Several glass fibre works want a six-axis floor robot that takes wound packages from a table and hangs them on the pegs of carts. They buy a whole line at once and compare bids, so price counts, and so does every hour that a line stands still. Packages are 230 to 260 mm across and weigh up to 12 kg. The robot comes with its gripper, but other tools will follow. It therefore needs the standard ISO 9409-1-80-6-M8 face and has to carry 50 kg there, gripper included. A package must not drop if air or power fails.

Carts stand all round, so I want a full turn at the base and the wrist centre reaching at least 1.9 m from the middle. The three big axes should do 160°/s and the wrist axes 220°/s, and the wrist should bend 110° each way. Tenders ask for ±0.1 mm repeatability. The control cabinet stands apart and has 200 V three-phase, 4 kW; there's air at 6 bar. The halls reach 45 °C, with fibre dust and drips, so IP54. The footing has to fit into 750 mm square and take M20 floor anchors. Complete with footing and gripper it stays under 800 kg, and a fork truck with 100 x 45 mm tines must be able to carry it.

We'd build 1,500 a year, and I'd like the build cost under $25,000 without the cabinet. We're a general machine builder. We can't grind or lap gear teeth, and anything over about a metre long is too big for our milling machines.

The designer's answer:

**Reach, and what it costs at the shoulder**

The wrist centre must get to 1.9 m, but an arm that is stretched straight there can't steer its tool well. I choose a shoulder 245 mm ahead of the base axis, a lower arm of 870, and a forearm of 1,025 that lies 210 above the elbow axis. Elbow to wrist is √(210² + 1,025²) = 1,046 mm, so the full reach is 245 + 870 + 1,046 = 2,161 mm. At 1.9 m the elbow is still bent by about 60°.

I name the axes S, L and U (base, shoulder, elbow) and R, B and T (forearm roll, wrist bend, flange). With the arm level, 50 kg at the flange asks 50 × 9.81 × 2.09 = 1,025 N·m of L. With the arm's own weight I estimate 3,070. A 3.7 kW motor through 141:1 gives 23.6 × 141 × 0.8 = 2,660 N·m, so L needs help.

A counterweight 0.4 m behind the shoulder that takes off 1,550 N·m weighs 1,550 / (9.81 × 0.4) = 395 kg. On a 665 kg robot that breaks the 800 kg limit. A gas spring of 8 kN does the same work and weighs 15.5 kg. It runs from a bracket on the head to a pin 560 mm up the lower arm, and leaves L about 1,520 N·m.

**Keeping the elbow light**

U has a 2.4 kW motor and 156:1: 11.5 × 156 × 0.8 = 1,435 N·m. Payload alone takes 50 × 9.81 × 1.22 = 600, and I estimate 1,160 in all. A full load whose centre lies 0.44 m from the wrist's bend axis, as far out as B can hold it, makes that 1,160 + 490 × 0.265 = 1,290. A 2 kW motor of 9.5 N·m would give only 1,186. The 145 N·m that are left are a small reserve, and it decides the upper arm.

Three wrist motors of 5.45 kg each, placed at the wrist, would add 16.4 × 9.81 × 1.03 = 166 N·m, which U doesn't have. They go behind the elbow gearbox, nearly above the elbow axis, and drive three concentric shafts through the forearm. Casing, forearm and wrist body are aluminium A356. In iron, every extra 10 kg at the forearm's middle would cost U another 53 N·m. The head, lower arm and the slim wrist neck are ductile iron, and the base is ordinary cast iron.

A parallel linkage could put U's motor at the shoulder. Its bars go flat within half a turn, though, and I want the elbow to move 241° so that the arm works near its own foot and behind itself. The motor therefore sits on the elbow.

**The wrist**

Each wrist motor gives 3.2 N·m, and a 28:42 spur pair leads to reducers of 57:1 for R and B and 41:1 for T. I rate R and B at 216 N·m and T at 147. The gripper and a 12 kg package, whose centre lies 495 mm from the bend axis, ask about 95 N·m of B. For B alone, a full 50 kg may have its centre 216 / 490 = 0.44 m from that axis, less what the wrist's own weight takes. The R reducer sits at the front of the forearm, so only the neck and hand turn and the forearm stays a plain fixed tube.

The inner shaft and middle tube slide in splines, because the aluminium forearm grows more than the steel.

**Teeth that we can't grind**

Backlash ahead of a reducer shrinks by its ratio, but the long arm enlarges it again. At L, 0.12 mm in a mesh of 56 mm radius ahead of a 40:1 stage moves the flange by 0.12 / 56 / 40 × 2,088 = 0.11 mm. U adds 0.12 / 38.75 / 40 × 1,218 = 0.09, and together they use up the whole ±0.1 mm. With ground flanks and 0.05 mm a mesh, L's share is 0.05. I therefore buy the ground input gears of S, L and U with their reducers, and the lapped mitre gears in pairs.

At B, 0.12 mm in the elbow mesh moves the flange by only 0.12 / 42 / 57 × 175 = 0.01 mm. The nine spur gears of elbow and wrist can stay hobbed, hardened and unground, made in our own shop. The cost aim decides that.

**A full turn, with cables inside**

S has a 3 kW motor and 114:1, which gives 1,390 N·m rated and 3,900 peak. I estimate the loaded, stretched arm at 650 kg·m², so the peak brings it to speed in about half a second.

A fixed stop would cost the width of pin and stop, (32 + 28) / 204 rad = 17°. Instead the head's pin pushes a steel stopper that slides 34 mm each way across the base, and the range is a true ±180°. At each end the stopper meets a padded aluminium sleeve. The drive's push is 3,900 / 0.204 = 19 kN. In a crash the arm brings ½ × 650 × 3.14² = 3.2 kJ, and a motor that still pushes adds to it. A fold of 53 mm at about 68 kN would take 3.6 kJ, which is enough only if the drive has cut out. The sleeve is therefore 130 mm long and should fold over 80 mm, which takes 68 × 0.080 = 5.4 kJ against 3.2 + 19 × 0.080 = 4.7. The pin moves on a circle and draws 20 mm inward by the end of the fold, so the stopper reaches 8 mm past it, to 176 mm from the axis. L and U have plain steel pins that meet others in polyurethane sleeves.

The harness rises through a fixed tube of 60 mm bore in the hollow S reducer. A loop round the outside would have to pay out half a turn each way and would drag round the foot. On the axis 310 mm of cable take 180° of twist, or 580° a metre, so no cable or hose there is thicker than 3.2 mm. The motors get loose single wires instead, of up to 10 mm². Above, the leads of S and L branch off at the head, and the rest runs in a sleeve along the lower arm to the elbow and parts there.

**How it is made**

At 1,500 a year sand casting pays for its patterns, and it gives bosses, pockets and hollow sections that a weldment would need dozens of plates for. The lower arm is 1.1 m long and too big for the mills. It must go out to a large boring mill, and both reducer seats are then jig-ground in one holding, which fixes its length and keeps the axes parallel. The riser is laser-cut S235, welded, then faced and tapped on top. Its 640 mm floor plate has eight anchor holes. If the arm tips it with about 9 kN·m, the worst anchor, 0.333 m from the axis, pulls 9,000 × 0.333 / 0.443 = 6.8 kN.

Motors with brakes, reducers, gas spring, bearings, seals and the pneumatic gripper are bought. The gripper's pads close to 220 mm and open to 270. A 12 kg package on the stretched arm at full base speed asks about 340 N. A friction grip should hold double, so at an assumed friction of 0.4 each jaw must press with 340 / 0.4 = 850 N. Air in the cylinders of bore 40 gives about 630, which would hold only 500 N. A closing spring in each jaw adds 350, and the 980 N together hold 780. To open, the air has the full piston and pushes with 754 N against the spring.

**Assembly and service**

Head, S reducer and base go together upside down on the bench, then onto the riser. The L reducer, lower arm, motor and gas spring follow; the spring is charged once it is pinned. The elbow comes next with its reducer. The whole upper arm is built on the bench and bolted on with twelve M8. The gearbox plate and wrist motors close the elbow from behind. The harness goes in once the arm is together, and comes out the same way. Every motor unbolts from outside, and each axis has reamed holes for setting its zero.

**Check against the brief**

- Payload 50 kg: met on static torque at every axis, with the load's centre at the tool face and the balancer charged. On estimated weights U has 1,435 / 1,160, or 24%, in hand there with the forearm level, and 1,435 / 1,290, or 11%, with the load's centre at B's 0.44 m. Motors are usually rated at 40 °C, so U's torque at 45 °C must still be confirmed. If the spring loses its gas, L is overloaded at full stretch; its brake holds 43 × 141 = 6,060 N·m, and the controller must still be programmed to stop the arm when L's current shows the loss.
- Reach: met, 2,161 mm. Full turn: met, ±180°. Wrist bend: met, ±125°.
- Speed: met, 180, 178 and 178°/s for the big axes, 250, 250 and 360°/s for the wrist. Of the big three, L's motor is nearest its limit, at 178 / 6 × 141 = 4,183 of 4,200 rpm.
- Repeatability ±0.1 mm: to be tested.
- Packages of 230 to 260 mm: met, with 5 mm a side to open round the largest. Grip on 12 kg: 780 N against the 680 that double asks at steady speed. Braking S at its peak adds 3,900 / 650 × 2.66 = 16 m/s², which makes it about 770, and rather more with only a package, since the 650 kg·m² are for the fully loaded arm. On an assumed friction that is no reserve, so to be tested, and S must brake more gently if the package slips.
- No drop: not shown until that friction is measured; if it is lower, the springs must be stronger. The valve's spring keeps the jaws shut without current, a check valve locks the pressure in without air, and every axis has a brake. How long the locked pressure lasts is to be tested. Once it has leaked off, the closing springs hold the package alone: double its weight takes 2 × 118 / (2 × 0.4) = 295 N each, and they press with 350.
- Tool face: met, six M8 on an 80 mm circle round a 50 mm bore. Air at 6 bar: met.
- 200 V: met. 4 kW: open, since the motors' ratings add up to 11.8 kW and S alone peaks at 3,900 × 3.14 = 12 kW. The controller must limit acceleration to suit, then the real cycle is to be tested.
- IP54 and 45 °C: to be tested. The drives and connector box are sealed, and the foot drains.
- Footing: met on the floor, 640 mm square, with Ø22 holes for M20. Above it the connector box and its plugs overhang at the rear, to 473 mm from the axis. With the plate's 320 mm in front that is 793 mm, so the buyer must be asked if the 750 counts there too; if so, the connectors must move.
- Mass: 665 kg on estimates. The castings may bring it to about 733, only 8% under the 800, so they must be weighed before release.
- Fork truck: met on size, the lift itself to be tested, with four bolted brackets whose windows are about 120 × 56 mm. Their middles stand 335 mm to each side of the base axis, so a centred tine passes the balancer's bracket by 24 mm, and one that lies 10 mm off centre by 14. With the windows 20 mm further in, the second would strike it.
- Cost: not costed, so the $25,000 stays open until parts are quoted. Unground spur gears, sand castings and a welded riser serve it.
- Standstill: no repair times are shown; changing a motor and the harness must be timed.

Weak spots that stay open: the first lower arm, head and forearm castings must be sectioned or X-rayed at their heaviest places. The crush sleeves' folding force is only calculated, and must be measured in a press, which must also show that sleeves of 130 mm fold straight. The cables' twist is close to the 625° a metre that they bear, so they need a twisting test over their life, or more length on the axis. The gripper's air hose hangs outside the wrist, so it will limit how much of the ±360° at R and T this tool can use; that range must be worked out.

design.py (build123d, millimetres) builds the pieces and their assembly, and ends with product, the parts list, where each made piece names the folder of its shop programs. Its other words: bodies: what moves as one, the first standing still; joins: how the copies of a body hold; joints: a tree, each at 0 in the pose drawn; stops: copies that meet at the end of a range; loops: pins that close a linkage; couples: gears, screws, belts and cables; followers: pushed along until they touch; order: each copy with the way it comes from, and how far; show: about six seconds of the product at work; stands: false if it is held, hung or bolted down; mounted: what a wall, door or bench holds; pushed: stays until it is moved on; yearly: how many are made in a year; spec: the ratings, loads, sizes and flows of such a product; drives: what moves each axis; tools: tool points with their payload; harnesses: wires and cables with their ends, holds and runs, cut to length; tolerances: datums, sizes and fits that matter, by piece. Part 1 of 5:

FILE: design.py
"""Six-axis handling robot, 50 kg payload, on a riser, with a gripper for glass fibre packages."""
import math
from bisect import bisect
from collections import defaultdict, namedtuple
from functools import cache
from itertools import accumulate

from build123d import *


# ---------------------------------------------------------------- kinds of feature
# Features are listed by the side that they are cut from; top and floor are coordinates along that side's axis,
# and "at" gives the two other coordinates in the order x, y, z.
MIDDLE = [(0, 0)]
Seat = namedtuple("Seat", "d top floor at cored fit", defaults=(MIDDLE, 0, False))  # round recess; a fit has a lead-in
Pad = namedtuple("Pad", "w h top floor at r", defaults=(MIDDLE, 11))  # flat or pocket with round corners
Drilled = namedtuple("Drilled", "d top floor at", defaults=(MIDDLE,))
Reamed = namedtuple("Reamed", "d top floor at", defaults=(MIDDLE,))
Tapped = namedtuple("Tapped", "d top floor at pitch", defaults=(MIDDLE, None))
Countersunk = namedtuple("Countersunk", "d top floor at head")
Groove = namedtuple("Groove", "inner outer top floor at", defaults=(MIDDLE,))  # undercut ring; inner 0: in a bore
Spigot = namedtuple("Spigot", "inner outer top floor at", defaults=(MIDDLE,))  # the ring cut away round a pilot, which has a lead-in
Round = namedtuple("Round", "start outside inside grooves", defaults=((), ()))  # turned about z: (diameter, up to z) for each step
GROUND, HOBBED, SPLINED = 0.025, 0.06, 0.12  # a tooth is so much thinner than half its pitch; a mesh's backlash is the sum for its two gears
Teeth = namedtuple("Teeth", "module count start end backlash", defaults=(HOBBED,))
Mitre = namedtuple("Mitre", "module count face hub back bore backlash", defaults=(GROUND,))
Motor = namedtuple("Motor", "square corner pilot circle screw flange stator brake encoder cap shaft reach key socket")
Stop = namedtuple("Stop", "d depth stand")  # plain pin that bottoms in its seat
Angle = namedtuple("Angle", "t span foot upright foot_holes upright_holes")  # sheet with one bend along x
PITCH = {3: 0.5, 4: 0.7, 5: 0.8, 6: 1, 8: 1.25, 10: 1.5, 12: 1.75, 16: 2, 20: 2.5}
HEAD = {3: 5.5, 4: 7, 5: 8.5, 6: 10, 8: 13, 10: 16, 12: 18, 16: 24, 20: 30}
HEX_KEY = {3: 2.5, 4: 3, 5: 4, 6: 5, 8: 6, 10: 8, 12: 10, 16: 14, 20: 17}
SUNK_HEAD = 9  # ISO 10642 M4
LEAD_IN, PLAY, TIGHT, STOCK, DRAFT = 0.5, 0.04, 0.03, 3, 2
SNUG = 0.01  # interference of bearing seats (k5 on shafts, N7 in housings), and of the keyed gears that an end screw draws on
PRESS = 0.04  # interference of the stop pins
LEAST_BORE = 11.7  # smaller holes in turned pieces are only drilled
PRESSURE_ANGLE, ROOT_CORNER = 20, 0.5
KEY_W, KEY_L, KEY_SUNK = 4, 10, 2.5  # DIN 6885 A 4 x 4 x 10
RELIEF_W = 3  # groove that a keyway runs out into, at the floor of a blind bore
# Flat wire snap rings for bores (SB) and shafts (SW): diameter of the groove, of the free edge, and thickness
SNAP_RINGS = {"SB26": (26.8, 23.3, 1.2), "SB32": (33, 28.4, 1.5), "SB35": (36, 31.4, 1.5), "SB47": (48.2, 43.6, 1.5), "SB58": (59.2, 54.6, 1.5),
              "SB68": (69.2, 64.6, 1.5), "SW20": (19.2, 22.7, 1.2), "SW35": (34, 38.6, 1.5), "SW40": (39, 43.6, 1.5)}
RING_PLAY = 0.1


def polar(r, angle, at=(0, 0)):
    return at[0] + r * math.cos(math.radians(angle)), at[1] + r * math.sin(math.radians(angle))


def circle_of(count, d, start=0, at=(0, 0)):
    return [polar(d / 2, start + 360 * k / count, at) for k in range(count)]


def corners(u, v, at=(0, 0)):
    return [(at[0] + i * u, at[1] + j * v) for i in (-1, 1) for j in (-1, 1)]


def mirrored(*points):
    return [(u, side * v) for u, v in points for side in (-1, 1)]


def about(at, points):
    return [(at[0] + p[0], at[1] + p[1], *p[2:]) for p in points]


def from_below(feature):
    return feature._replace(top=feature.floor, floor=feature.top)


def opposite(feature):
    """The feature on the other side of the origin."""
    return feature._replace(top=-feature.top, floor=-feature.floor)


def ring_groove(kind, face, side):
    """The groove of a snap ring that lies above (1) or below (-1) a bearing's face."""
    d, edge, t = SNAP_RINGS[kind]
    levels = sorted((face, face + side * (t + RING_PLAY)), reverse=True)
    return Groove(0, d, *levels) if d > edge else Groove(d, edge, *levels)


def keyway_reach(bore, width):
    return bore / 2 + 0.45 * width


def keyway_relief(motor):
    return [Groove(0, math.ceil(2 * keyway_reach(motor.shaft, motor.key) + 1), motor.reach, motor.reach - RELIEF_W)]


# ---------------------------------------------------------------- axes
RISER_H = 160
SHOULDER = (245, 540)
LOWER_ARM, ELBOW_RISE, FOREARM, WRIST = 870, 210, 1025, 175
POSE = {"S": -34, "L": 31, "U": 30.5, "R": -30, "B": -70, "T": 18}
LIMITS = {"S": (-180, 180), "L": (-90, 135), "U": (-161, 80), "R": (-360, 360), "B": (-125, 125), "T": (-360, 360)}
SPEED = {"S": 180, "L": 178, "U": 178, "R": 250, "B": 250, "T": 360}
ELBOW, ROLL = (0, LOWER_ARM), (0, ELBOW_RISE)  # axis 3 on the lower arm, axis 4 on the elbow
# Home of each axis: a pin passes through two reamed holes at S, L and U; a gauge with two pins spans R, B and T
HOME_D, GAUGE_D = 8, 6

# ---------------------------------------------------------------- cable clamps
BIG_CLAMP, SMALL_CLAMP, LEAD_CLAMP = 34, 18, 14  # bores
CLAMP_NAME = {BIG_CLAMP: "Harness clamp", SMALL_CLAMP: "Cable clip", LEAD_CLAMP: "Lead clip"}
CLAMP_FEET = {BIG_CLAMP: 62, SMALL_CLAMP: 38, LEAD_CLAMP: 38}
CLAMP_WIDE = {BIG_CLAMP: 30, SMALL_CLAMP: 14, LEAD_CLAMP: 14}
CLAMP_T = 3


def clamp_height(bore):
    return bore / 2 + CLAMP_T


def clamp_holes(bore, at, across):
    return circle_of(2, CLAMP_FEET[bore], across, at)


# ---------------------------------------------------------------- hard stops at both ends of S, L and U
# A drive's peak torque bends a pin to less than half its yield stress; after a crash, pins, buffers and crush sleeves are renewed
SMALL_STOP, LARGE_STOP = Stop(32, 42, 36), Stop(50, 56, 46)
BUFFERS = {"L": (LARGE_STOP, 84), "U": (SMALL_STOP, 50)}  # pin, and the diameter of its sleeve
OVERRUN = 1  # degrees from the end of the range to the buffer


def stop_angle(axis, r):
    """The angle between a pin and its buffer at the end of the range."""
    stop, sleeve = BUFFERS[axis]
    return 2 * math.degrees(math.asin((stop.d + sleeve) / (4 * r))) + OVERRUN


# ---------------------------------------------------------------- motors: flange face at z = 0, shaft toward -z
S_MOTOR = Motor(180, 226, 114, 200, 12, 16, 102, 138, 162, 84, 28, 26, 8, 23)  # the lower arm clears it with the rear buffer squeezed to half
L_MOTOR = Motor(180, 226, 114, 200, 12, 16, 132, 172, 204, 84, 28, 28, 8, 40)
U_MOTOR = Motor(130, 164, 110, 145, 8, 12, 136, 184, 216, 76, 22, 26, 6, 23)
WRIST_MOTOR = Motor(100, 132, 80, 115, 8, 10, 122, 162, 190, 54, 16, 21, 5, 17)
PILOT_H = 4
WRIST_MOTOR_SEAL = Seat(30, -PILOT_H, 3)

# ---------------------------------------------------------------- riser and base (z from the underside of the foot)
FOOT, FOOT_T = 455, 30
FOOT_BOLTS = corners(195, 160) + corners(160, 195)
FOOT_DOWELS = [(212, 0), (0, 212)]
FLOOR_PLATE, FLOOR_T, RISER_TOP, RISER_TOP_T, RISER_WALL_T, RISER_OPENING = 640, 15, 470, 23, 12, 300
RISER_TOP_BLANK_T = 25  # it is faced after welding
RISER_WALL = (444, RISER_H - FLOOR_T - RISER_TOP_T)
RISER_WINDOW, RISER_WINDOWS = (112, 78), [(-112, 0), (100, 0)]
ANCHOR_HOLES = [Drilled(22, FLOOR_T, 0, corners(280, 180) + corners(180, 280))]
RISER_HOLES = [Tapped(20, RISER_TOP_T, -5, FOOT_BOLTS), Reamed(12, RISER_TOP_T, -1, FOOT_DOWELS)]
DRUM_D, DRUM_H, DRUM_WALL, DECK_UNDER, DECK_TOP, CARRIER_Z = 392, 150, 14, 95, 128, 123
MARK_LUG = (196, 44)  # carries the zero mark of axis 1
BOX_X, BOX_Y, BOX_H, BOX_WALL = (-377, -262), (-222, 70), 170, 12
BOX_MIDDLE = (sum(BOX_Y) / 2, BOX_H / 2)
BOX_WINDOW, GASKET, GASKET_T, GASKET_SUNK = (240, 118), (248, 126), 3, 2
TUNNEL_W, TUNNEL, TUNNEL_Z = 176, (108, 80, 14), 52  # outside width; the harness way from the box to the drum
TUNNEL_SEAL, TUNNEL_SEAL_T, TUNNEL_SEAL_X = (118, 90, 19), 12, -240  # two slit foam plugs, pushed in round the wires, close the box
PLATE_SIZE, PLATE_T = (280, 158), 3
PLATE_SCREWS = corners(130, 69) + mirrored((0, 69))
CARRIER_BOLTS = [polar(85, a + b) for a in (0, 120, 240) for b in (-36, -18, 0, 18, 36)]
TUBE_BOLTS = circle_of(4, 92, 45)
# A cover in the foot carries the harness's slack loop under axis 1, and has two drain holes
FOOT_COVER_D, FOOT_COVER_T, FOOT_COVER_Z, FOOT_COVER_SCREWS = 394, 3, 4, circle_of(6, 380, 30)
FOOT_COVER_HOLES = [Drilled(8, FOOT_COVER_T, 0, circle_of(2, 260, 90)), Countersunk(4.5, FOOT_COVER_T, 0, FOOT_COVER_SCREWS, SUNK_HEAD)]
BASE_CLAMP, BASE_CLAMP_Z = (-200, 0), 20  # on the tunnel's floor, within reach from the box's window
BASE_CLAMP_HOLES, HARNESS_Z = clamp_holes(BIG_CLAMP, BASE_CLAMP, 90), BASE_CLAMP_Z + clamp_height(BIG_CLAMP)
BASE_EARTH_X, BASE_EARTHS, LOCK_WASHER_T = -282, [(-165, 60), (-110, 60)], 0.7  # bosses in the box, faced and left bare
TUNNEL_SEAL_HOLE, S_HOME = Drilled(BIG_CLAMP, TUNNEL_SEAL_T, 0, [(0, HARNESS_Z - TUNNEL_Z)]), [(-150, 105)]
# Axis 1 makes a whole turn: near each end its dog pushes the stopper along a greased groove, up to a padded sleeve
# A sleeve bears the drive's 19 kN; in a crash it folds at 68 kN over 80 mm, which takes the 3.2 kJ of the loaded arm at full reach and speed, and 1.5 kJ from a motor that still pushes
DOG_R, DOG_BOSS, STOPPER_AT, STOPPER_Z = 204, 80, (-242, 0), 138
STOPPER_X, STOPPER_T, STOPPER_H, STOPPER_CHIN, STOPPER_HEEL = (-28, 66), 28, 46, (20, 15), (-18, 29.5)  # chin and heel: (x, z) of its two steps
KEEL, KEEL_PLAY = (25.6, 70, 21), 0.4
STOPPER_TRAVEL = math.ceil((SMALL_STOP.d + STOPPER_T) / 2 + DOG_R * math.radians(OVERRUN))
SLEEVE_D, SLEEVE_L, SLEEVE_Z, S_BUFFER_T = 40, 130, 162, 6
CRUSH_SLEEVE = Round(0, ((SLEEVE_D, SLEEVE_L),), ((34, 116), (6.5, SLEEVE_L)))
CRUSH_SLEEVE_CUTS = {"+Z": [Tapped(8, SLEEVE_L, 113)]}
LUG_X, LUG_T, LUG_TOP = (-280, -219), 52, STOPPER_Z + STOPPER_H
LUG_Y = STOPPER_T / 2 + STOPPER_TRAVEL + S_BUFFER_T + SLEEVE_L
LUG_HOLES = {side: [Drilled(9, sign * (LUG_Y + LUG_T), sign * LUG_Y, [(STOPPER_AT[0], SLEEVE_Z)])] for side, sign in (("-Y", -1), ("+Y", 1))}
KEEPER, KEEPER_T, KEEPER_AT, KEEPER_Z, KEEPER_HOLES = (32, 88, 4), 5, (-277, 0), 168, mirrored((-5, 30))
BASE_CUTS = {
    "-Z": [Pad(580, 560, -2 * STOCK, 0, [(30, 0)], 41), Pad(250, 560, -STOCK, 0, [(-345, 0)], 41), Seat(200, DECK_UNDER - STOCK, DECK_UNDER, cored=60),
           Seat(FOOT_COVER_D + 1, 0, FOOT_COVER_Z, cored=360), Tapped(4, FOOT_COVER_Z, FOOT_COVER_Z + 11, FOOT_COVER_SCREWS),
           Tapped(6, DECK_UNDER, DECK_UNDER + 14, TUBE_BOLTS), Drilled(6.6, 0, 7, BASE_CLAMP_HOLES), Tapped(6, 7, BASE_CLAMP_Z + 2, BASE_CLAMP_HOLES),
           Drilled(22, 0, FOOT_T + 3, FOOT_BOLTS), Reamed(12, 0, FOOT_T + 3, FOOT_DOWELS)],
    "+Z": [Seat(300, DECK_TOP + STOCK, DECK_TOP, cored=60), Seat(230, DECK_TOP, CARRIER_Z, cored=60, fit=True),
           Seat(70, CARRIER_Z, DECK_UNDER - 1, cored=60, fit=True), Seat(40, FOOT_T + STOCK, FOOT_T, FOOT_BOLTS),
           Pad(64, 2 * LUG_Y, LUG_TOP, STOPPER_Z, [STOPPER_AT]), Pad(KEEL[0] + KEEL_PLAY, 328, STOPPER_Z, STOPPER_Z - KEEL[2] - 1, [STOPPER_AT]),
           Pad(96, 26, LUG_TOP, SLEEVE_Z - 12, mirrored((STOPPER_AT[0] - 8, LUG_Y + LUG_T + 13))), Pad(44, 100, BOX_H, KEEPER_Z, [KEEPER_AT]),
           Reamed(HOME_D, DRUM_H + 1, DRUM_H - 14, S_HOME),
           Drilled(13.5, CARRIER_Z, DECK_UNDER - 1, CARRIER_BOLTS), Tapped(6, KEEPER_Z, KEEPER_Z - 13, about(KEEPER_AT, KEEPER_HOLES))],
    "-X": [Pad(480, 200, BOX_X[0] - 2 * STOCK, BOX_X[0], [BOX_MIDDLE], 41), Pad(*GASKET, BOX_X[0], BOX_X[0] + GASKET_SUNK, [BOX_MIDDLE], 16),
           Seat(26, BASE_EARTH_X - STOCK, BASE_EARTH_X, BASE_EARTHS), Tapped(6, BASE_EARTH_X, BASE_EARTH_X + 14, BASE_EARTHS),
           Tapped(6, BOX_X[0], BOX_X[0] + 11, [(BOX_MIDDLE[0] + u, BOX_MIDDLE[1] + v) for u, v in PLATE_SCREWS])]}
TUBE_BORE, TUBE_TOP = 60, 266
CABLE_TUBE = Round(DECK_UNDER - 8, ((108, DECK_UNDER), (70 - PLAY, 109), (65.4, 113.2), (70 - PLAY, TUBE_TOP)), ((TUBE_BORE, TUBE_TOP),))
CABLE_TUBE_CUTS = {"-Z": [Drilled(6.6, DECK_UNDER - 8, DECK_UNDER + 1, TUBE_BOLTS)]}
# Connector plate: x runs with the base's y, and y downward
HEAVY_AT, HEAVY_WINDOW, HEAVY_SCREWS = [(-92, 0), (-36, 0)], (35, 86), (16, 51.5)  # size 16 B bulkhead housings
HEAVY_FLANGE, HEAVY_BODY, HEAVY_INSERT = (43, 113), (43, 93), (33, 82)
SOCKET_H, HOOD_H, GLAND_H = 28, 45, 20
HOOD_END = PLATE_T + SOCKET_H + HOOD_H + GLAND_H
USER_AT, AIR_AT, EARTH_AT, BOARD_AT, BATTERY_AT = (12, -32), (12, 8), (12, 42), (76, -28), (76, 30)
BOARD_SIZE, BOARD_T, BOARD_HOLES, STANDOFF_H = (76, 52), 1.6, (33, 21), 8
STANDOFF_CUTS = {"+Z": [Tapped(3, STANDOFF_H, 2)]}
BATTERY_CLAMPS = [(BATTERY_AT[0] + u, BATTERY_AT[1]) for u in (-14, 14)]
PLATE_HOLES = [Drilled(7, PLATE_T, 0, PLATE_SCREWS), Drilled(20.4, PLATE_T, 0, [USER_AT, AIR_AT]),
               Drilled(4.5, PLATE_T, 0, [p for at in HEAVY_AT for p in corners(*HEAVY_SCREWS, at)]),
               Tapped(3, PLATE_T, -2, corners(*BOARD_HOLES, BOARD_AT) + corners(12, 12, USER_AT)),
               Tapped(6, PLATE_T, -2, [EARTH_AT]), Drilled(6.6, PLATE_T, 0, [p for at in BATTERY_CLAMPS for p in clamp_holes(SMALL_CLAMP, at, 90)])]

# ---------------------------------------------------------------- axis 1 drive
DECK_Z, PLATFORM_D, PLATFORM_TOP = 190, 352, 262
S_RATIO, S_SEAL_Z, TUBE_SEAL_Z = 34.86, 249, 252
S_CASE_BOLTS = circle_of(16, 316, 11.25)
S_CASE = Round(134, ((284, 160), (345, DECK_Z), (284 - PLAY, 199), (275, 206), (284 - PLAY, 214)), ((230.06, 169.9), (250.06, 180.1), (230.06, 214)))
S_CARRIER = Round(CARRIER_Z, ((230 - PLAY, 170), (250, 180), (230 - PLAY, 214)), ((72, 200.9), (90.06, 214)))
S_BEARING = (236, 246)  # the centre gear is supplied apart, and takes its upper bearing on the bench; the lower one is the reducer's
S_CENTRE = Round(201, ((90, 219), (200, 231), (86, S_BEARING[0]), (80 + SNUG, S_BEARING[1])), ((72, S_BEARING[1]),))
S_CENTRE_TEETH, S_PINION_TEETH = Teeth(2, 98, 219, 231, GROUND), Teeth(2, 30, 31, 44, GROUND)
S_CASE_CUTS = {"-Z": [Drilled(13.5, 160, DECK_Z, S_CASE_BOLTS)]}
S_CARRIER_CUTS = {"-Z": [Tapped(12, CARRIER_Z, CARRIER_Z + 35, CARRIER_BOLTS)]}
S_MOTOR_AT = (-S_CENTRE_TEETH.module * (S_CENTRE_TEETH.count + S_PINION_TEETH.count) / 2, 0)
# Input gears: z from the motor's flange. The teeth are smaller than the seal's land, so they pass its lip.
S_PINION = Round(5, ((70, 12), (50, S_PINION_TEETH.start), (64, 44)), ((28, 26), (9, 34), (15, 44)), keyway_relief(S_MOTOR))

# ---------------------------------------------------------------- axis 2 drive (z of the round pieces is the head's y)
CRANK_RATIO = 40  # a reducer gives 1 + 40 x crank teeth / input teeth
PLATE_SUNK = 20  # counterbores of the motor plates
L_OUT_Y, L_RING_Y, L_PLATE_Y, L_MOTOR_Y = -10, 70, 130, 160
L_CASE_BOLTS, L_OUTER_BOLTS, L_INNER_BOLTS = (16, 304, 11.25), (18, 218, 10), (6, 140, 30)
L_CASE = Round(2, ((282, 38), (325, L_RING_Y), (284 - PLAY, 76), (275, 83), (284 - PLAY, 90)), ((245.06, 90),))
L_CARRIER = Round(L_OUT_Y, ((245 - PLAY, 90),), ((46, 90),))
L_CRANK_TEETH, L_INPUT_TEETH = Teeth(2, 56, 93, 105, GROUND), Teeth(2, 16, 53, 69, GROUND)
L_CRANK_CIRCLE = L_CRANK_TEETH.module * (L_CRANK_TEETH.count + L_INPUT_TEETH.count)
L_CASE_CUTS = {"+Z": [Drilled(13.5, L_RING_Y, 38, circle_of(*L_CASE_BOLTS))]}
L_CARRIER_CUTS = {"-Z": [Tapped(10, L_OUT_Y, L_OUT_Y + 20, circle_of(*L_OUTER_BOLTS)), Tapped(16, L_OUT_Y, L_OUT_Y + 31, circle_of(*L_INNER_BOLTS))],
                  "+Z": [Drilled(24.06, 90, 50, circle_of(3, L_CRANK_CIRCLE))]}
L_INPUT = Round(5, ((50, 36), (26, 53), (36, 69)), ((28, 28), (9, 69)), keyway_relief(L_MOTOR))
L_PLATE = Round(L_PLATE_Y - 5, ((100 - PLAY, L_PLATE_Y), (240, L_MOTOR_Y)), ((56, 141), (72, L_MOTOR_Y - 5), (114, L_MOTOR_Y)))
L_PLATE_BOLTS, L_GREASE = (4, 212, 0), circle_of(2, 210, 108)
L_PLATE_CUTS = {"+Z": [Seat(15, L_MOTOR_Y, L_MOTOR_Y - PLATE_SUNK, circle_of(*L_PLATE_BOLTS)), Drilled(9, L_MOTOR_Y - PLATE_SUNK, L_PLATE_Y - 1, circle_of(*L_PLATE_BOLTS)),
                       Tapped(12, L_MOTOR_Y, L_MOTOR_Y - 22, circle_of(4, L_MOTOR.circle, 45)),
                       Tapped(10, L_MOTOR_Y, L_MOTOR_Y - 10, L_GREASE, 1), Drilled(6, L_MOTOR_Y - 10, L_PLATE_Y - 1, L_GREASE)]}

# ---------------------------------------------------------------- head
RING_D, RING_OUT, RECESS_D = 340, 204, 264
# Cheek: its outline (x, z, corner radius) at each y, and those of the pockets in its inner side, with a rib between them
CHEEK = {94: [(-108, 204, 30), (210, 204, 120), (384, 262, 70), (392, 698, 150), (30, 636, 260), (-108, 512, 160)],
         130: [(-96, 208, 30), (210, 208, 120), (380, 265, 70), (388, 693, 148), (33, 630, 260), (-98, 508, 160)],
         164: [(-44, 222, 40), (208, 222, 120), (368, 276, 70), (376, 680, 142), (56, 606, 240), (-50, 494, 150)],
         192: [(52, 296, 50), (200, 296, 100), (334, 334, 66), (342, 640, 120), (112, 560, 150), (52, 476, 100)]}
CHEEK_POCKETS = [[(-86, 284, 20), (150, 284, 14), (150, 356, 10), (-86, 356, 10)],
                 [(-86, 370, 10), (152, 370, 4), (62, 440, 90), (58, 606, 10), (-86, 490, 100)]]
CHEEK_FRONT_POCKET = [(172, 300, 10), (352, 300, 10), (352, 352, 10), (172, 352, 10)]
BEAM = [(120, 194), (205, 194, 30), (336, 236, 12), (336, 268, 10), (322, 282, 10), (215, 282, 30), (190, 260, 30), (120, 260)]
BEAM_POCKETS = [([(216, -140, 10), (320, -140, 10), (320, 106, 10), (216, 106, 10)], 264),  # outline (x, y), ceiling
                ([(138, -140, 6), (230, -140), (230, -26), (186, -26, 8)], 244), ([(186, 26, 8), (230, 26), (230, 134, 8), (140, 134, 6)], 244)]
REAR_BEAM = [(-222, 220, 8), (-122, 220, 8), (-122, 265), (-222, 265)]
FORK_X, FORK_Y, FORK_Z, FORK_BOLT = 170, 174, 240, 35
FORK_BOLTS = [(side * FORK_X + u, FORK_Z) for side in (-1, 1) for u in (-FORK_BOLT, FORK_BOLT)]
BALANCER_FOOT, BALANCER_TOP, BALANCER_Y = (292, 348), (0, 560), -128
NOSE_BOLTS = [(244, 263), (244, 228), (284, 239), (316, 263)]
L_STOP_R, L_HOME, L_HOME_Y = 208, (54, 178), (76, 112)
L_BUFFERS = [polar(L_STOP_R, 90 - limit - side * stop_angle("L", L_STOP_R), SHOULDER) for side, limit in zip((-1, 1), LIMITS["L"])]
HEAD_CLAMP, HEAD_CLIP = (-172, -131), (-172, 135)
SIDE_GUARD_BOLTS, CENTRE_GUARD_BOLTS, S_GREASE = [(10, -150), (70, -140)], [(54, -70), (106, -70)], [(-16, 72), (112, -50)]
HEAD_CUTS = {
    "-Z": [Seat(364, DECK_Z - STOCK, DECK_Z, cored=270), Seat(284, DECK_Z, 216, cored=270, fit=True), Seat(DOG_BOSS + 8, DECK_Z - STOCK, DECK_Z, [(DOG_R, 0)]),
           Seat(100 - SNUG, S_BEARING[0] - 1, S_BEARING[1], cored=62, fit=True), Seat(94, S_BEARING[1], S_BEARING[1] + 1.5, cored=62),
           Tapped(12, DECK_Z, DECK_Z + 28, S_CASE_BOLTS), Seat(SMALL_STOP.d, DECK_Z, DECK_Z + SMALL_STOP.depth, [(DOG_R, 0)], fit=True)],
    "+Z": [Pad(302, 308, PLATFORM_TOP + STOCK, PLATFORM_TOP, [(-149, -62)], 32), Pad(196, 230, PLATFORM_TOP + STOCK, PLATFORM_TOP, [(38, -135)], 32),
           Pad(186, 190, PLATFORM_TOP + STOCK, PLATFORM_TOP, [(-207, 120)], 32), Seat(106, PLATFORM_TOP + STOCK, PLATFORM_TOP, cored=64),
           Seat(114, PLATFORM_TOP, PLATFORM_TOP - 5, [S_MOTOR_AT], fit=True), Seat(85, PLATFORM_TOP - 5, S_SEAL_Z, [S_MOTOR_AT], fit=True),
           Reamed(HOME_D, PLATFORM_TOP, 218, S_HOME), Seat(74, S_SEAL_Z, 243, [S_MOTOR_AT]),
           Seat(68, 244, 216, [S_MOTOR_AT]), Seat(85, PLATFORM_TOP, TUBE_SEAL_Z, cored=64, fit=True), Seat(74, TUBE_SEAL_Z, 242, cored=64),
           Tapped(12, PLATFORM_TOP, PLATFORM_TOP - 17, circle_of(4, S_MOTOR.circle, 45, S_MOTOR_AT)), Tapped(10, PLATFORM_TOP, 242, S_GREASE, 1),
           Tapped(6, PLATFORM_TOP, PLATFORM_TOP - 12, SIDE_GUARD_BOLTS + CENTRE_GUARD_BOLTS + clamp_holes(BIG_CLAMP, HEAD_CLAMP, 90) + clamp_holes(LEAD_CLAMP, HEAD_CLIP, 90))],
    "-Y": [Pad(640, 200, -FORK_Y - STOCK, -FORK_Y, [(57, 200)], 41), Seat(346, L_RING_Y - STOCK, L_RING_Y, [SHOULDER], 266),
           Seat(284, L_RING_Y, 91, [SHOULDER], 266, True), Tapped(12, L_RING_Y, L_RING_Y + 26, circle_of(*L_CASE_BOLTS, SHOULDER)),
           Tapped(12, -FORK_Y, -FORK_Y + 23, FORK_BOLTS), Tapped(16, -FORK_Y, -FORK_Y + 23, NOSE_BOLTS),
           Seat(88, L_RING_Y - STOCK, L_RING_Y, L_BUFFERS), Seat(LARGE_STOP.d, L_RING_Y, L_RING_Y + LARGE_STOP.depth, L_BUFFERS, fit=True),
           Reamed(HOME_D, L_HOME_Y[0], L_HOME_Y[1] + 1, about(SHOULDER, [L_HOME]))],
    "+Y": [Seat(246, L_PLATE_Y + STOCK, L_PLATE_Y, [SHOULDER], 90), Seat(100, L_PLATE_Y, 108, [SHOULDER], 90, True),
           Pad(124, 56, FORK_Y + 6 * STOCK, FORK_Y, [(side * FORK_X, FORK_Z) for side in (-1, 1)]), Tapped(12, FORK_Y, FORK_Y - 23, FORK_BOLTS),
           Tapped(8, L_PLATE_Y, L_PLATE_Y - 12, circle_of(*L_PLATE_BOLTS, SHOULDER)),
           Drilled(8, L_PLATE_Y, 108, [(SHOULDER[0] + u, SHOULDER[1] - v) for u, v in L_GREASE])]}
FORK_WEB = [(-4, 19, 5), (-83, 19, 26), (-86, 52, 5), (-242, 52, 5), (-132, -24, 30), (-4, -19, 5)]  # the harness lies in its throat
FORK_FRAME, FORK_WINDOW, FORK_MIDDLE, FORK_EYE, FORK_FOOT_T = (154, 92), (122, 58), (-161, 83), (-196, 150), 20
FORK_HOLES = [(-FORK_BOLT, 0), (FORK_BOLT, 0)]
FORK_CUTS = {"+Y": [Pad(240, 66, 2 * STOCK, 0, r=32), Drilled(13.5, 0, -FORK_FOOT_T - 5, FORK_HOLES)],
             "-Y": [Seat(22, -FORK_FOOT_T - 4, -FORK_FOOT_T, FORK_HOLES)]}
NOSE_T, NOSE_R, NOSE_BOSS, NOSE_CORE = 25, 54, (100, 87), 50
# The gas spring's trunnion runs in two opposed tapered bearings, set by a nut, in grease between a lip seal and a cap
TRUNNION, FOOT_BEARINGS, FOOT_BEARING_W, NUT_PITCH = (40, 78), (9, 48), 19, 1.5
NUT_SEAT = FOOT_BEARINGS[1] + FOOT_BEARING_W
BEARING_NUT = Round(0, ((58, 9),), ((TRUNNION[0], 9),))  # DIN 981 KM8
NOSE_GREASE = Tapped(10, 49, 28, [(0, 38)], 1)
NOSE_HOLES = [(x - BALANCER_FOOT[0], z - BALANCER_FOOT[1]) for x, z in NOSE_BOLTS]
NOSE_OUTLINE = [(-68, -69, 20), (-68, -151, 14), (46, -114, 14)]
NOSE_CUTS = {"-Z": [Pad(180, 380, -2 * STOCK, 0, [(-10, -45)], 41), Seat(68 - TIGHT, 0, FOOT_BEARINGS[0] + FOOT_BEARING_W, cored=NOSE_CORE, fit=True),
                    Seat(60, FOOT_BEARINGS[0] + FOOT_BEARING_W, FOOT_BEARINGS[1] + 1, cored=NOSE_CORE), Drilled(17.5, 0, NOSE_T + 3, NOSE_HOLES)],
             "+Z": [Seat(NOSE_BOSS[0], NOSE_BOSS[1] + STOCK, NOSE_BOSS[1]), Seat(68 - TIGHT, NOSE_BOSS[1], FOOT_BEARINGS[1], cored=NOSE_CORE, fit=True),
                    Seat(27, NOSE_T + 2, NOSE_T, NOSE_HOLES)]}
# The gas spring runs from 389 to 760 between its pins: 758 at most is needed, and 391 with the forward buffer crushed flat
BALANCER_L, BALANCER_D, SHROUD_D, SHROUD_L = 357, 76, 84, 332
ROD_L, PISTON_L, GLAND_L, BORE_FLOOR = 437, 14, 20, -48
SIDE_GUARD_Y, SIDE_CLAMP = -236, (92, -189)
SIDE_GUARD = Angle(4, (-40, 132), [(132, 70, 8), (90, 112, 8), (-10, 112, 8), (-40, 70, 8)], [(132, 14), (196, 14, 6), (196, 92, 8), (-40, 82, 8)],
                   [Drilled(6.6, 4, 0, [(x, y - SIDE_GUARD_Y) for x, y in SIDE_GUARD_BOLTS + clamp_holes(BIG_CLAMP, SIDE_CLAMP, 90)])], [])
CENTRE_GUARD_Y = -97
CENTRE_GUARD = Angle(6, (42, 122), [(122, 36, 5), (42, 36, 5)], [(122, 96, 6), (96, 112, 6), (-70, 168, 6), (-130, 168, 6), (-130, 122, 6), (10, 122, 20), (42, 96, 20)],
                     [Drilled(6.6, 6, 0, [(x, y - CENTRE_GUARD_Y) for x, y in CENTRE_GUARD_BOLTS])], [])

# ---------------------------------------------------------------- axis 3 drive (z of the round pieces is the elbow's y)
U_OUT_Y, U_RING_Y, U_BACK_Y, U_PLATE_Y, U_MOTOR_Y = -130, -75, -39, -2, 26
U_PILOT, U_OUT_PILOT = 202, 179
U_CASE_BOLTS = (16, 222, 11.25)
U_ARM_BOLTS = circle_of(18, 154)
U_SMALL_BOLTS, U_LARGE_BOLTS = U_ARM_BOLTS[::3], U_ARM_BOLTS[1::3] + U_ARM_BOLTS[2::3]
U_CASE = Round(-118, ((U_PILOT, -97), (238, U_RING_Y), (U_PILOT - PLAY, -70), (196.6, -65), (U_PILOT - PLAY, U_BACK_Y)), ((U_OUT_PILOT + 0.06, U_BACK_Y),))
U_CARRIER = Round(U_OUT_Y, ((U_OUT_PILOT - PLAY, U_BACK_Y),), ((36, U_BACK_Y),))
U_CRANK_TEETH, U_INPUT_TEETH = Teeth(1.25, 62, -38.4, -28, GROUND), Teeth(1.25, 16, 50, 64, GROUND)
U_CRANK_CIRCLE = U_CRANK_TEETH.module * (U_CRANK_TEETH.count + U_INPUT_TEETH.count)
U_CASE_CUTS = {"+Z": [Drilled(11, U_RING_Y, -97, circle_of(*U_CASE_BOLTS))]}
U_CARRIER_CUTS = {"-Z": [Tapped(10, U_OUT_Y, U_OUT_Y + 19, U_SMALL_BOLTS), Tapped(12, U_OUT_Y, U_OUT_Y + 20, U_LARGE_BOLTS)],
                  "+Z": [Drilled(20.06, U_BACK_Y, -95, circle_of(3, U_CRANK_CIRCLE))]}
U_INPUT = Round(5, ((42, 32), (16.5, 50), (22.5, 64)), ((22, 26), (9, 64)), keyway_relief(U_MOTOR))
U_PLATE = Round(U_PLATE_Y - 5, ((80 - PLAY, U_PLATE_Y), (180, U_MOTOR_Y)), ((48, U_MOTOR_Y - 19), (60, U_MOTOR_Y - 5), (110, U_MOTOR_Y)))
U_PLATE_BOLTS, U_GREASE = (4, 156, 0), circle_of(2, 160, 108)
U_PLATE_CUTS = {"+Z": [Seat(15, U_MOTOR_Y, U_MOTOR_Y - PLATE_SUNK, circle_of(*U_PLATE_BOLTS)), Drilled(9, U_MOTOR_Y - PLATE_SUNK, U_PLATE_Y - 1, circle_of(*U_PLATE_BOLTS)),
                       Tapped(8, U_MOTOR_Y, U_MOTOR_Y - 16, circle_of(4, U_MOTOR.circle, 45)),
                       Tapped(10, U_MOTOR_Y, U_MOTOR_Y - 10, U_GREASE, 1), Drilled(6, U_MOTOR_Y - 10, U_PLATE_Y - 1, U_GREASE)]}

# ---------------------------------------------------------------- lower arm (z from the shoulder to the elbow)
# Rows: z, outer and inner y, rear and front x
ARM_ROWS = [(10, -72, -10, -118, 120), (100, -80, 2, -116, 122), (200, -80, 18, -102, 118), (300, -92, 16, -93, 114), (400, -128, -2, -93, 112),
            (480, -166, -30, -96, 111), (560, -180, -68, -100, 112), (640, -186, -116, -102, 114), (720, -186, -117, -102, 114), (790, -182, -119, -101, 108),
            (862, -170, -127, -95, 95)]
ARM_ROOM = [(146, -66, -6, -92, 102), (200, -68, 5, -88, 104), (300, -68, 3, -80, 100), (380, -68, -12, -78, 96), (440, -68, -34, -66, 82)]
ARM_UPPER_ROOM = [(640, -171, -131, -82, 94), (685, -174, -130, -88, 100), (730, -173, -131, -86, 98)]
ARM_FULLNESS = 3.6
LOWER_HUB, UPPER_HUB = (262, -48, -5), (212, -160, -125)  # diameter, outer and inner face
CORE_HOLES = [("+Y", (6, 286), 10), ("-Y", (6, 686), -181)]
CORE_HOLE_D, CORE_COVER_D, CORE_COVER_BOLTS = 48, 88, (4, 72, 45)
HUB_COVER_D, HUB_COVER_BOLTS, COVER_T = 184, (3, 150, 0), 3
U_STOP_R, U_STOP_AT, U_HOME = 146, -56.5, [(0, -136)]
U_STOP_PIN, L_STOP_PIN, U_STOP_Y, L_STOP_Y = polar(U_STOP_R, U_STOP_AT, ELBOW), (0, L_STOP_R), -122, 15
ARM_PANEL = (44, 86, 22, [(-34, 305)])  # sunk oval in the outer face
PIN_SEAT_Y, PIN_WALL_Y, PIN_FLANGE_T = -172, -104, 14
PIN_BOLTS = [polar(52, a) for a in (25, 68, 112, 155)]
RAIL_BOLTS = [(-30, -30), (30, -30)]
BALANCER_POCKET = [(0, -24), (54, -6), (98, -113), (220, -113), (220, -410), (-220, -410), (-220, -76), (-83, -76), (-54, -6)]
EYE_POCKET = [(54, -6), (24, 34, 20), (-24, 34, 20), (-54, -6), (0, -60)]
ARM_SEATS = [Seat(245, LOWER_HUB[2], L_OUT_Y, fit=True), Seat(U_OUT_PILOT, UPPER_HUB[2], U_OUT_Y, [ELBOW], fit=True)]  # for the two reducers
SEAT_RELIEF = 100  # their middles are sunk, so that they bear round the screws
ARM_CUTS = {
    "+Y": [Seat(290, 19, LOWER_HUB[2]), Seat(220, -112, UPPER_HUB[2], [ELBOW]), *ARM_SEATS,
           *[Seat(SEAT_RELIEF, f.floor, f.floor - 1, f.at) for f in ARM_SEATS], Seat(130, 22, L_STOP_Y, [L_STOP_PIN]), Seat(58, -112, U_STOP_Y, [U_STOP_PIN]),
           Seat(CORE_COVER_D + 2, 22, 10, [CORE_HOLES[0][1]], 40), Seat(LARGE_STOP.d, L_STOP_Y, L_STOP_Y - LARGE_STOP.depth, [L_STOP_PIN], fit=True),
           Seat(SMALL_STOP.d, U_STOP_Y, U_STOP_Y - SMALL_STOP.depth, [U_STOP_PIN], fit=True),
           Reamed(HOME_D, 17, 2, [L_HOME]), Reamed(HOME_D, -116, -127, about(ELBOW, U_HOME)),
           Tapped(6, 10, -2, circle_of(*CORE_COVER_BOLTS, CORE_HOLES[0][1]))],
    "-Y": [Seat(250, LOWER_HUB[1] - STOCK, LOWER_HUB[1]), Seat(HUB_COVER_D + 2, LOWER_HUB[1], LOWER_HUB[1] + COVER_T),
           Seat(198, UPPER_HUB[1] - STOCK, UPPER_HUB[1], [ELBOW]), Seat(126, -188, PIN_SEAT_Y, [BALANCER_TOP], fit=True),
           Seat(CORE_COVER_D + 2, -188, -181, [CORE_HOLES[1][1]], 40), Seat(24, PIN_WALL_Y - 1, PIN_WALL_Y + 18, [BALANCER_TOP]),
           Seat(26, -45, -28, circle_of(*L_INNER_BOLTS)), Seat(18, -48, -33, circle_of(*L_OUTER_BOLTS)),
           Seat(20, -160, -143, about(ELBOW, U_LARGE_BOLTS)), Seat(18, -160, -144, about(ELBOW, U_SMALL_BOLTS)),
           Drilled(17.5, -28, L_OUT_Y + 1, circle_of(*L_INNER_BOLTS)), Drilled(11, -33, L_OUT_Y + 1, circle_of(*L_OUTER_BOLTS)),
           Drilled(13.5, -143, U_OUT_Y + 1, about(ELBOW, U_LARGE_BOLTS)), Drilled(11, -144, U_OUT_Y + 1, about(ELBOW, U_SMALL_BOLTS)),
           Tapped(8, PIN_SEAT_Y, PIN_SEAT_Y + 18, about(BALANCER_TOP, PIN_BOLTS)), Tapped(6, -45, -33, circle_of(*HUB_COVER_BOLTS)),
           Tapped(6, -181, -169, circle_of(*CORE_COVER_BOLTS, CORE_HOLES[1][1]))]}
BALANCER_PIN = Round(-84, ((24 - PLAY, -67), (30 - PLAY, -21.5), (40, 0), (126 - PLAY, PIN_FLANGE_T)))
BALANCER_PIN_CUTS = {"+Z": [Seat(15, PIN_FLANGE_T, 5, PIN_BOLTS), Drilled(9, 5, -1, PIN_BOLTS), Tapped(8, PIN_FLANGE_T, -3, RAIL_BOLTS)]}
RAIL_T, RAIL_CLAMPS = 10, [(0, 16), (0, -336)]  # from the balancer pin
RAIL_SIDE = [(42, 34, 6), (42, -42, 6), (20, -66, 10), (20, -304, 10), (42, -318, 6), (42, -354, 6)]
RAIL_HOLES = [Drilled(9, RAIL_T, 0, RAIL_BOLTS), Tapped(6, RAIL_T, -2, [p for at in RAIL_CLAMPS for p in clamp_holes(BIG_CLAMP, at, 0)])]

# ---------------------------------------------------------------- elbow casing and wrist gearbox (x along the forearm)
CASING_R, CASING_Y = 126, 27
# The neck between ring and gearbox is a closed box that flares into the gearbox's floor on both sides; its core leaves through the web's pocket
WEB = [(178, -54, 200), (268, 84, 80), (268, 150), (180, 150), (180, 120, 6)]
THROAT = [(171, 127.5), (165, 140), (110, 140), (110, 123), (171, 112, 12)]  # relief under the sealing face, which runs out into the web
WEB_POCKET = [(136, 52, 14), (124, -34, 10), (160, -16, 40), (204, 52, 12)]
WEB_ROOM, WEB_ROOM_Y = [(140, 24, 6), (196, 24, 20), (246, 92, 40), (246, 126, 10), (202, 126, 10), (196, 82, 24), (140, 84, 14)], (-54, 8)
HAUNCH = {60: [(150, -70, 4), (180, -73, 60), (240, -72, 14), (240, 24, 14), (180, 25, 60), (140, 22, 4)],  # outline (x, y, corner radius) at each z
          96: [(140, -73, 4), (184, -86, 60), (264, -74, 20), (264, 32, 20), (184, 52, 60), (112, 25, 4)],
          135: [(134, -74, 4), (184, -126, 30), (272, -78, 22), (272, 58, 26), (184, 126, 40), (112, 34, 4)]}
MOTOR_FACE, GEARBOX_REAR, GEARBOX_FRONT = 151, 170, 275
# Half outlines (y, z, corner radius) about axis 4, and the share of the front one at each x
GEARBOX_REAR_HALF = [(58, 127, 30), (120, 32, 60), (136, -50, 40), (118, -90, 22)]
GEARBOX_FRONT_HALF = [(54, 93, 90), (91, 36, 90), (100, -13, 90), (63, -93, 90)]
GEARBOX_BLEND = {GEARBOX_REAR - STOCK: 0, 204: 0.08, 241: 0.42, GEARBOX_FRONT + STOCK: 1}
WHEEL_COUNT, PINION_COUNT, WHEEL_MODULE = 42, 28, 2  # gears
MOTOR_ANGLE = {"R": 90, "B": 333, "T": 207}  # T has the shortest pinion, so its motor comes out ahead of the buffer's ear
MOTOR_AT = {axis: polar(WHEEL_MODULE * (WHEEL_COUNT + PINION_COUNT) / 2, a) for axis, a in MOTOR_ANGLE.items()}
GEARBOX_BOLTS = [(side * y, z) for y, z in ((66, 92), (102, 36), (123, -44)) for side in (-1, 1)] + [(0, -72)]
GEARBOX_DOWELS, GEARBOX_GREASE = [(-84, 64), (84, 64)], [(0, -50)]
PAD_AT, PAD_Z, PAD_BOLTS = (236, 0), 348, (24, 26)
FOREARM_BOLTS, WASHER_T = (12, 166, 15), 2
U_BUFFER_ANGLES = [U_STOP_AT + limit + side * stop_angle("U", U_STOP_R) for side, limit in zip((-1, 1), LIMITS["U"])]
U_BUFFERS, BRACKET_BOLTS = [polar(U_STOP_R, a) for a in U_BUFFER_ANGLES], [polar(109, a) for a in (152, 184)]
CASING_GREASE, CASING_GREASE_Y = [(212, 174), (212, 148)], -124  # level plug and outlet of the gearbox
WEB_PANEL = [(138, -30, 8), (176, -12, 30), (226, 76, 8), (166, 76, 8), (138, 40, 20)]

CASING_CUTS = {
    "-Y": [Seat(256, U_RING_Y - STOCK, U_RING_Y, cored=190), Seat(64, U_RING_Y - STOCK, U_RING_Y, U_BUFFERS), Seat(U_PILOT, U_RING_Y, U_BACK_Y + 1, cored=190, fit=True),
           Seat(SMALL_STOP.d, U_RING_Y, U_RING_Y + SMALL_STOP.depth, U_BUFFERS, fit=True), Seat(24, -134, CASING_GREASE_Y, CASING_GREASE),
           Tapped(10, U_RING_Y, U_RING_Y + 21, circle_of(*U_CASE_BOLTS)), Tapped(10, CASING_GREASE_Y, CASING_GREASE_Y + 10, CASING_GREASE, 1),
           Drilled(8, CASING_GREASE_Y + 10, -82, CASING_GREASE), Reamed(HOME_D, U_RING_Y - STOCK, 1, U_HOME)],
    "+Y": [Seat(260, CASING_Y + STOCK, CASING_Y, cored=186), Seat(184, U_PLATE_Y + STOCK, U_PLATE_Y, cored=68), Seat(80, U_PLATE_Y, -24, cored=68, fit=True),
           Tapped(8, U_PLATE_Y, U_PLATE_Y - 14, circle_of(*U_PLATE_BOLTS)), Drilled(8, U_PLATE_Y, -24, [(u, -v) for u, v in U_GREASE]),
           Tapped(6, CASING_Y, CASING_Y - 16, BRACKET_BOLTS)],
    "+X": [Seat(210, GEARBOX_FRONT + 2 * STOCK, GEARBOX_FRONT, [ROLL], 100), Seat(110, GEARBOX_FRONT, 251, [ROLL], 102, True),
           Tapped(8, GEARBOX_FRONT, GEARBOX_FRONT - 23, circle_of(*FOREARM_BOLTS, ROLL))],
    "-X": [Pad(480, 260, GEARBOX_REAR - STOCK, GEARBOX_REAR, [(0, 259)], 64), Tapped(8, GEARBOX_REAR, GEARBOX_REAR + 18, about(ROLL, GEARBOX_BOLTS[:6])),
           Reamed(8, GEARBOX_REAR, GEARBOX_REAR + 12, about(ROLL, GEARBOX_DOWELS))],
    "+Z": [Pad(250, 140, PAD_Z + 2 * STOCK, PAD_Z, [PAD_AT], 41), Tapped(8, PAD_Z, PAD_Z - 16, corners(*PAD_BOLTS, PAD_AT))]}
CASING_HOLES = {"-X": [Tapped(8, GEARBOX_REAR, GEARBOX_REAR + 18, about(ROLL, GEARBOX_BOLTS[6:]))]}
GEARBOX_PLATE_T, GEARBOX_BLANK_T, GEARBOX_PLATE_FOOT = GEARBOX_REAR - MOTOR_FACE, 20, -83  # ground on both faces
# Each wheel has its own ball bearing, held both ways. The B tube and the T shaft slide in the wheels' splines, so the forearm is free to grow.
WHEEL_BEARING = {"T": (156, 166), "B": (219, 229), "R": (258, 270)}  # x of its faces
PLATE_RING = ring_groove("SB32", WHEEL_BEARING["T"][1] - MOTOR_FACE, 1)
GEARBOX_PLATE_CUTS = {"+Z": [Seat(WRIST_MOTOR.pilot, GEARBOX_PLATE_T, -0.5, list(MOTOR_AT.values()), 76, True),
                             Seat(32 - SNUG, GEARBOX_PLATE_T, WHEEL_BEARING["T"][0] - MOTOR_FACE, fit=True), Seat(28, WHEEL_BEARING["T"][0] - MOTOR_FACE, -0.5),
                             PLATE_RING, Reamed(8.03, GEARBOX_PLATE_T, 10, GEARBOX_DOWELS)]}
GEARBOX_PLATE_HOLES = [Drilled(9, GEARBOX_PLATE_T, 0, GEARBOX_BOLTS), Tapped(10, GEARBOX_PLATE_T, -3, GEARBOX_GREASE, 1),
                       Tapped(8, GEARBOX_PLATE_T, -3, [p for at in MOTOR_AT.values() for p in circle_of(4, WRIST_MOTOR.circle, 45, at)])]
WHEEL_TEETH = {axis: Teeth(WHEEL_MODULE, WHEEL_COUNT, x, x + 12) for axis, x in (("T", 175), ("B", 191), ("R", 207))}
PINION_TEETH = {axis: Teeth(WHEEL_MODULE, PINION_COUNT, t.start - MOTOR_FACE - 1, t.end - MOTOR_FACE + 1) for axis, t in WHEEL_TEETH.items()}
PINION_SEAT = 32  # of its axial screw
PINION = {axis: Round(5, ((28, t.start), (60, t.end)), ((16, 21), (5.5, PINION_SEAT), (12, t.end)), keyway_relief(WRIST_MOTOR)) for axis, t in PINION_TEETH.items()}
SPLINE_MODULE, SPLINE_PLAY, RUN_OUT = 0.8, 0.02, 11  # involute splines, greased at assembly: play of a flank, and the neck that the hob runs into
T_SPLINE, B_SPLINES = Teeth(SPLINE_MODULE, 16, 157, 180, SPLINED), [Teeth(SPLINE_MODULE, 34, x, x + 22, SPLINED) for x in (203, 873)]
SPLINE = {"T": T_SPLINE, "B": B_SPLINES[0]}
SPLINE_BORE, SPLINE_TIP = ({axis: t.module * (t.count + more) for axis, t in SPLINE.items()} for more in (-1.5, 2))
WHEEL = {"T": Round(153, ((20 + SNUG, WHEEL_BEARING["T"][1]), (24, 175), (88, 187)), ((SPLINE_BORE["T"], 187),), [ring_groove("SW20", WHEEL_BEARING["T"][0], -1)]),
         "B": Round(191, ((88, 203), (40, WHEEL_BEARING["B"][0]), (35 + SNUG, 233)), ((30, 198), (SPLINE_BORE["B"], 233)), [ring_groove("SW35", WHEEL_BEARING["B"][1], 1)]),
         "R": Round(207, ((88, 219), (62, 249), (54, WHEEL_BEARING["R"][0])), ((52, 214), (47 - SNUG, WHEEL_BEARING["B"][1]), (42, WHEEL_BEARING["R"][0])),
                    [ring_groove("SB47", WHEEL_BEARING["B"][0], -1)])}
B_WHEEL_CUTS = {"-Z": [Drilled(10, WHEEL_TEETH["B"].start, WHEEL_TEETH["B"].end, circle_of(3, 60))]}  # the press reaches the R wheel through these
T_BEARINGS, T_BEARING_W = (30.5, 65.5), 9  # of the T shaft, behind the wrist centre
T_SHOULDER = T_BEARINGS[1] + T_BEARING_W
# The two bearings hold the T shaft's front end straight: it would whirl at 4800 rpm, and runs at 2460
T_SHAFT = Round(T_SPLINE.start, ((SPLINE_TIP["T"], T_SPLINE.end + RUN_OUT), (17, 204), (18, FOREARM - T_SHOULDER), (15 + SNUG, 994), (12 + SNUG, 1008.5)),
                grooves=[Groove(10.5, 16, T_SPLINE.end + RUN_OUT, T_SPLINE.end)])
BEARING_SPACER = Round(T_BEARINGS[0] + T_BEARING_W, ((20, T_BEARINGS[1]),), ((15.1, T_BEARINGS[1]),))
B_NECKS = [Groove(25, 30, x + RUN_OUT, x) for x in (B_SPLINES[0].end, B_SPLINES[1].start - RUN_OUT)]
B_TUBE = Round(B_SPLINES[0].start, ((SPLINE_TIP["B"], B_NECKS[0].top), (30, B_NECKS[1].floor), (SPLINE_TIP["B"], B_SPLINES[1].end)), ((22, B_SPLINES[1].end),), B_NECKS)
R_TUBE = Round(239, ((42 + TIGHT, WHEEL_BEARING["R"][0]), (45 + SNUG, WHEEL_BEARING["R"][1]), (48, 284), (49, 756), (48, 771), (42 - PLAY, 791)), ((34, 791),))
SHAFT_KEYS = {"T": [(12, 1001.5)], "R": [(42, 248), (42, 782)]}  # seat diameter, x
BRACKET_X, ELBOW_CLAMP = -188, (-8, 214)  # flange of the cable bracket; y, z of its clamp
ELBOW_BRACKET = Angle(5, (-130, -20), [(-20, 16), (22, 60, 8), (22, 92, 8), (-64, 104, 8), (-130, 30, 8)],
                      [(-20, 30, 8), (-120, 96, 12), (-190, 96, 12), (-262, 60, 8), (-262, 14, 8), (-130, 14)],
                      [Drilled(6.6, 5, 0, [(-z, x - BRACKET_X) for x, z in BRACKET_BOLTS])],
                      [Drilled(6.6, 5, 0, [(-z, CASING_Y + 5 - y) for y, z in clamp_holes(BIG_CLAMP, ELBOW_CLAMP, 90)])])

# ---------------------------------------------------------------- forearm (z of the round pieces is the elbow's x)
FOREARM_FLANGE, FOREARM_END = 293, 825
FOREARM_OUTSIDE = [(0, 249), (58, 250.5), (58, 271), (93, 272.5), (93, 295.5), (69, 296.5, 2), (66, 330, 40), (66, 432, 6), (57, 440, 6), (57, 722, 10),
                   (75, 742, 10), (75, 827.5), (0, 829.5)]
FOREARM_INSIDE = [(0, 200), (27, 200), (27, 286, 4), (56, 314, 12), (56, 416, 12), (48, 432, 12), (48, 742, 12), (27, 754, 4), (27, 769, 2), (54, 769, 4), (54, 880), (0, 880)]
TUBE_SEALS = (280, 760)  # backs of the two lip seals that keep the forearm's middle dry
STRAPS, STRAP_D, STRAP_T = {"root": (490, 50), "front": (640, 120)}, 114, 1.2  # x and turn of each hose strap
STRAP_EYE = (STRAP_D + SMALL_CLAMP) / 2 + STRAP_T
CASE_BOLTS = (16, 134, 11.25)  # reducers 4 and 5
FOREARM_RING = ring_groove("SB68", WHEEL_BEARING["R"][0], -1)
FOREARM_CUTS = {"-Z": [Seat(130, 248, 253, cored=52), Spigot(110 - PLAY, 200, 253, GEARBOX_FRONT), Seat(68 - SNUG, 253, WHEEL_BEARING["R"][1], cored=52, fit=True),
                       Seat(62, WHEEL_BEARING["R"][1], TUBE_SEALS[0], cored=52, fit=True), from_below(FOREARM_RING),
                       Groove(144, 190, FOREARM_FLANGE, FOREARM_FLANGE + 6), Drilled(9, GEARBOX_FRONT, FOREARM_FLANGE + 1, circle_of(*FOREARM_BOLTS))],
                "+Z": [Seat(170, FOREARM_END + 5, FOREARM_END, cored=106), Seat(116, FOREARM_END, 790, cored=106, fit=True), Seat(62, 769, TUBE_SEALS[1], cored=52, fit=True),
                       Tapped(6, FOREARM_END, FOREARM_END - 15, circle_of(*CASE_BOLTS))]}
FOREARM_GREASE = [(0, 781)]  # inlet and outlet of reducer 4
FOREARM_HOLES = {"+Y": [Tapped(10, 75, 52, FOREARM_GREASE, 1)], "-Y": [Tapped(10, -75, -52, FOREARM_GREASE, 1)], "+X": [Reamed(GAUGE_D, 75, 67, [(0, 817)])]}
WRIST_RATIO, T_RATIO = 57, 41  # reducers
NECK_BOLTS, NECK_PILOT = (6, 110, 30), 122  # a straight driver passes the bare neck at these six places
R_CASE = Round(792, ((116 - PLAY, FOREARM_END), (148, 847)), ((100.06, 847),))
R_OUTPUT = Round(796, ((100, 848), (NECK_PILOT - PLAY, 860)), ((54.06, 815.9), (64.06, 836.1), (54.06, 848), (36, 860)))
R_INPUT = Round(772, ((54, 816), (64, 836), (54, 847.9)), ((42, 792), (34, 847.9)))
R_CASE_CUTS = {"+Z": [Drilled(6.6, 847, FOREARM_END, circle_of(*CASE_BOLTS))]}
R_OUTPUT_CUTS = {"+Z": [Tapped(8, 860, 846, circle_of(*NECK_BOLTS))]}

# ---------------------------------------------------------------- wrist (from the wrist centre)
NECK_REAR, NECK_SEAT, NECK_FLANGE, NECK_FACE, TRUNNION_END = -169, -165, -151, 40, -58
NECK_STEM = [(0, -173), (64, -171.5), (64, -148.5), (42, -147.5, 2), (41, -128, 30), (38, -104, 30), (38, 0), (0, 0)]
NECK_BARREL = [(0, -62), (26, -61), (26, -41.5), (50, -40.5, 5), (50, 42.5), (0, 44)]
NECK_BORE, NECK_CORE = 63, 54
# The cartridge of the two mitre pinions lies in one long seat, and four screws draw its flange into a recess that is deeper than the flange
HOUSING_SEAT, HOUSING_FLANGE, HOUSING_SCREWS = Seat(60, -160.5, -62, cored=NECK_CORE, fit=True), (83, -164.5), circle_of(4, 71, 45)
B_BOLTS = [polar(41, 45 * k) for k in range(-3, 4)]
# The rear cross shaft runs in two angular contact bearings, back to back, whose lines of load meet its axis 32 apart
NECK_FLOOR, CROSS_BEARINGS, PAIR_END = -26, {"7202": (32.5, 43.5), "16005": (32, 45)}, 54.5
PAIR_RING = ring_groove("SB35", PAIR_END, 1)
# The cheek's bearing lies between a shoulder and a snap ring, in a P7 seat that stays tight to 70 C; its seal has a bore of its own
CHEEK_SEAL, CHEEK_BEARING = 43, 50
CHEEK_RING = ring_groove("SB58", CHEEK_BEARING + 7, 1)
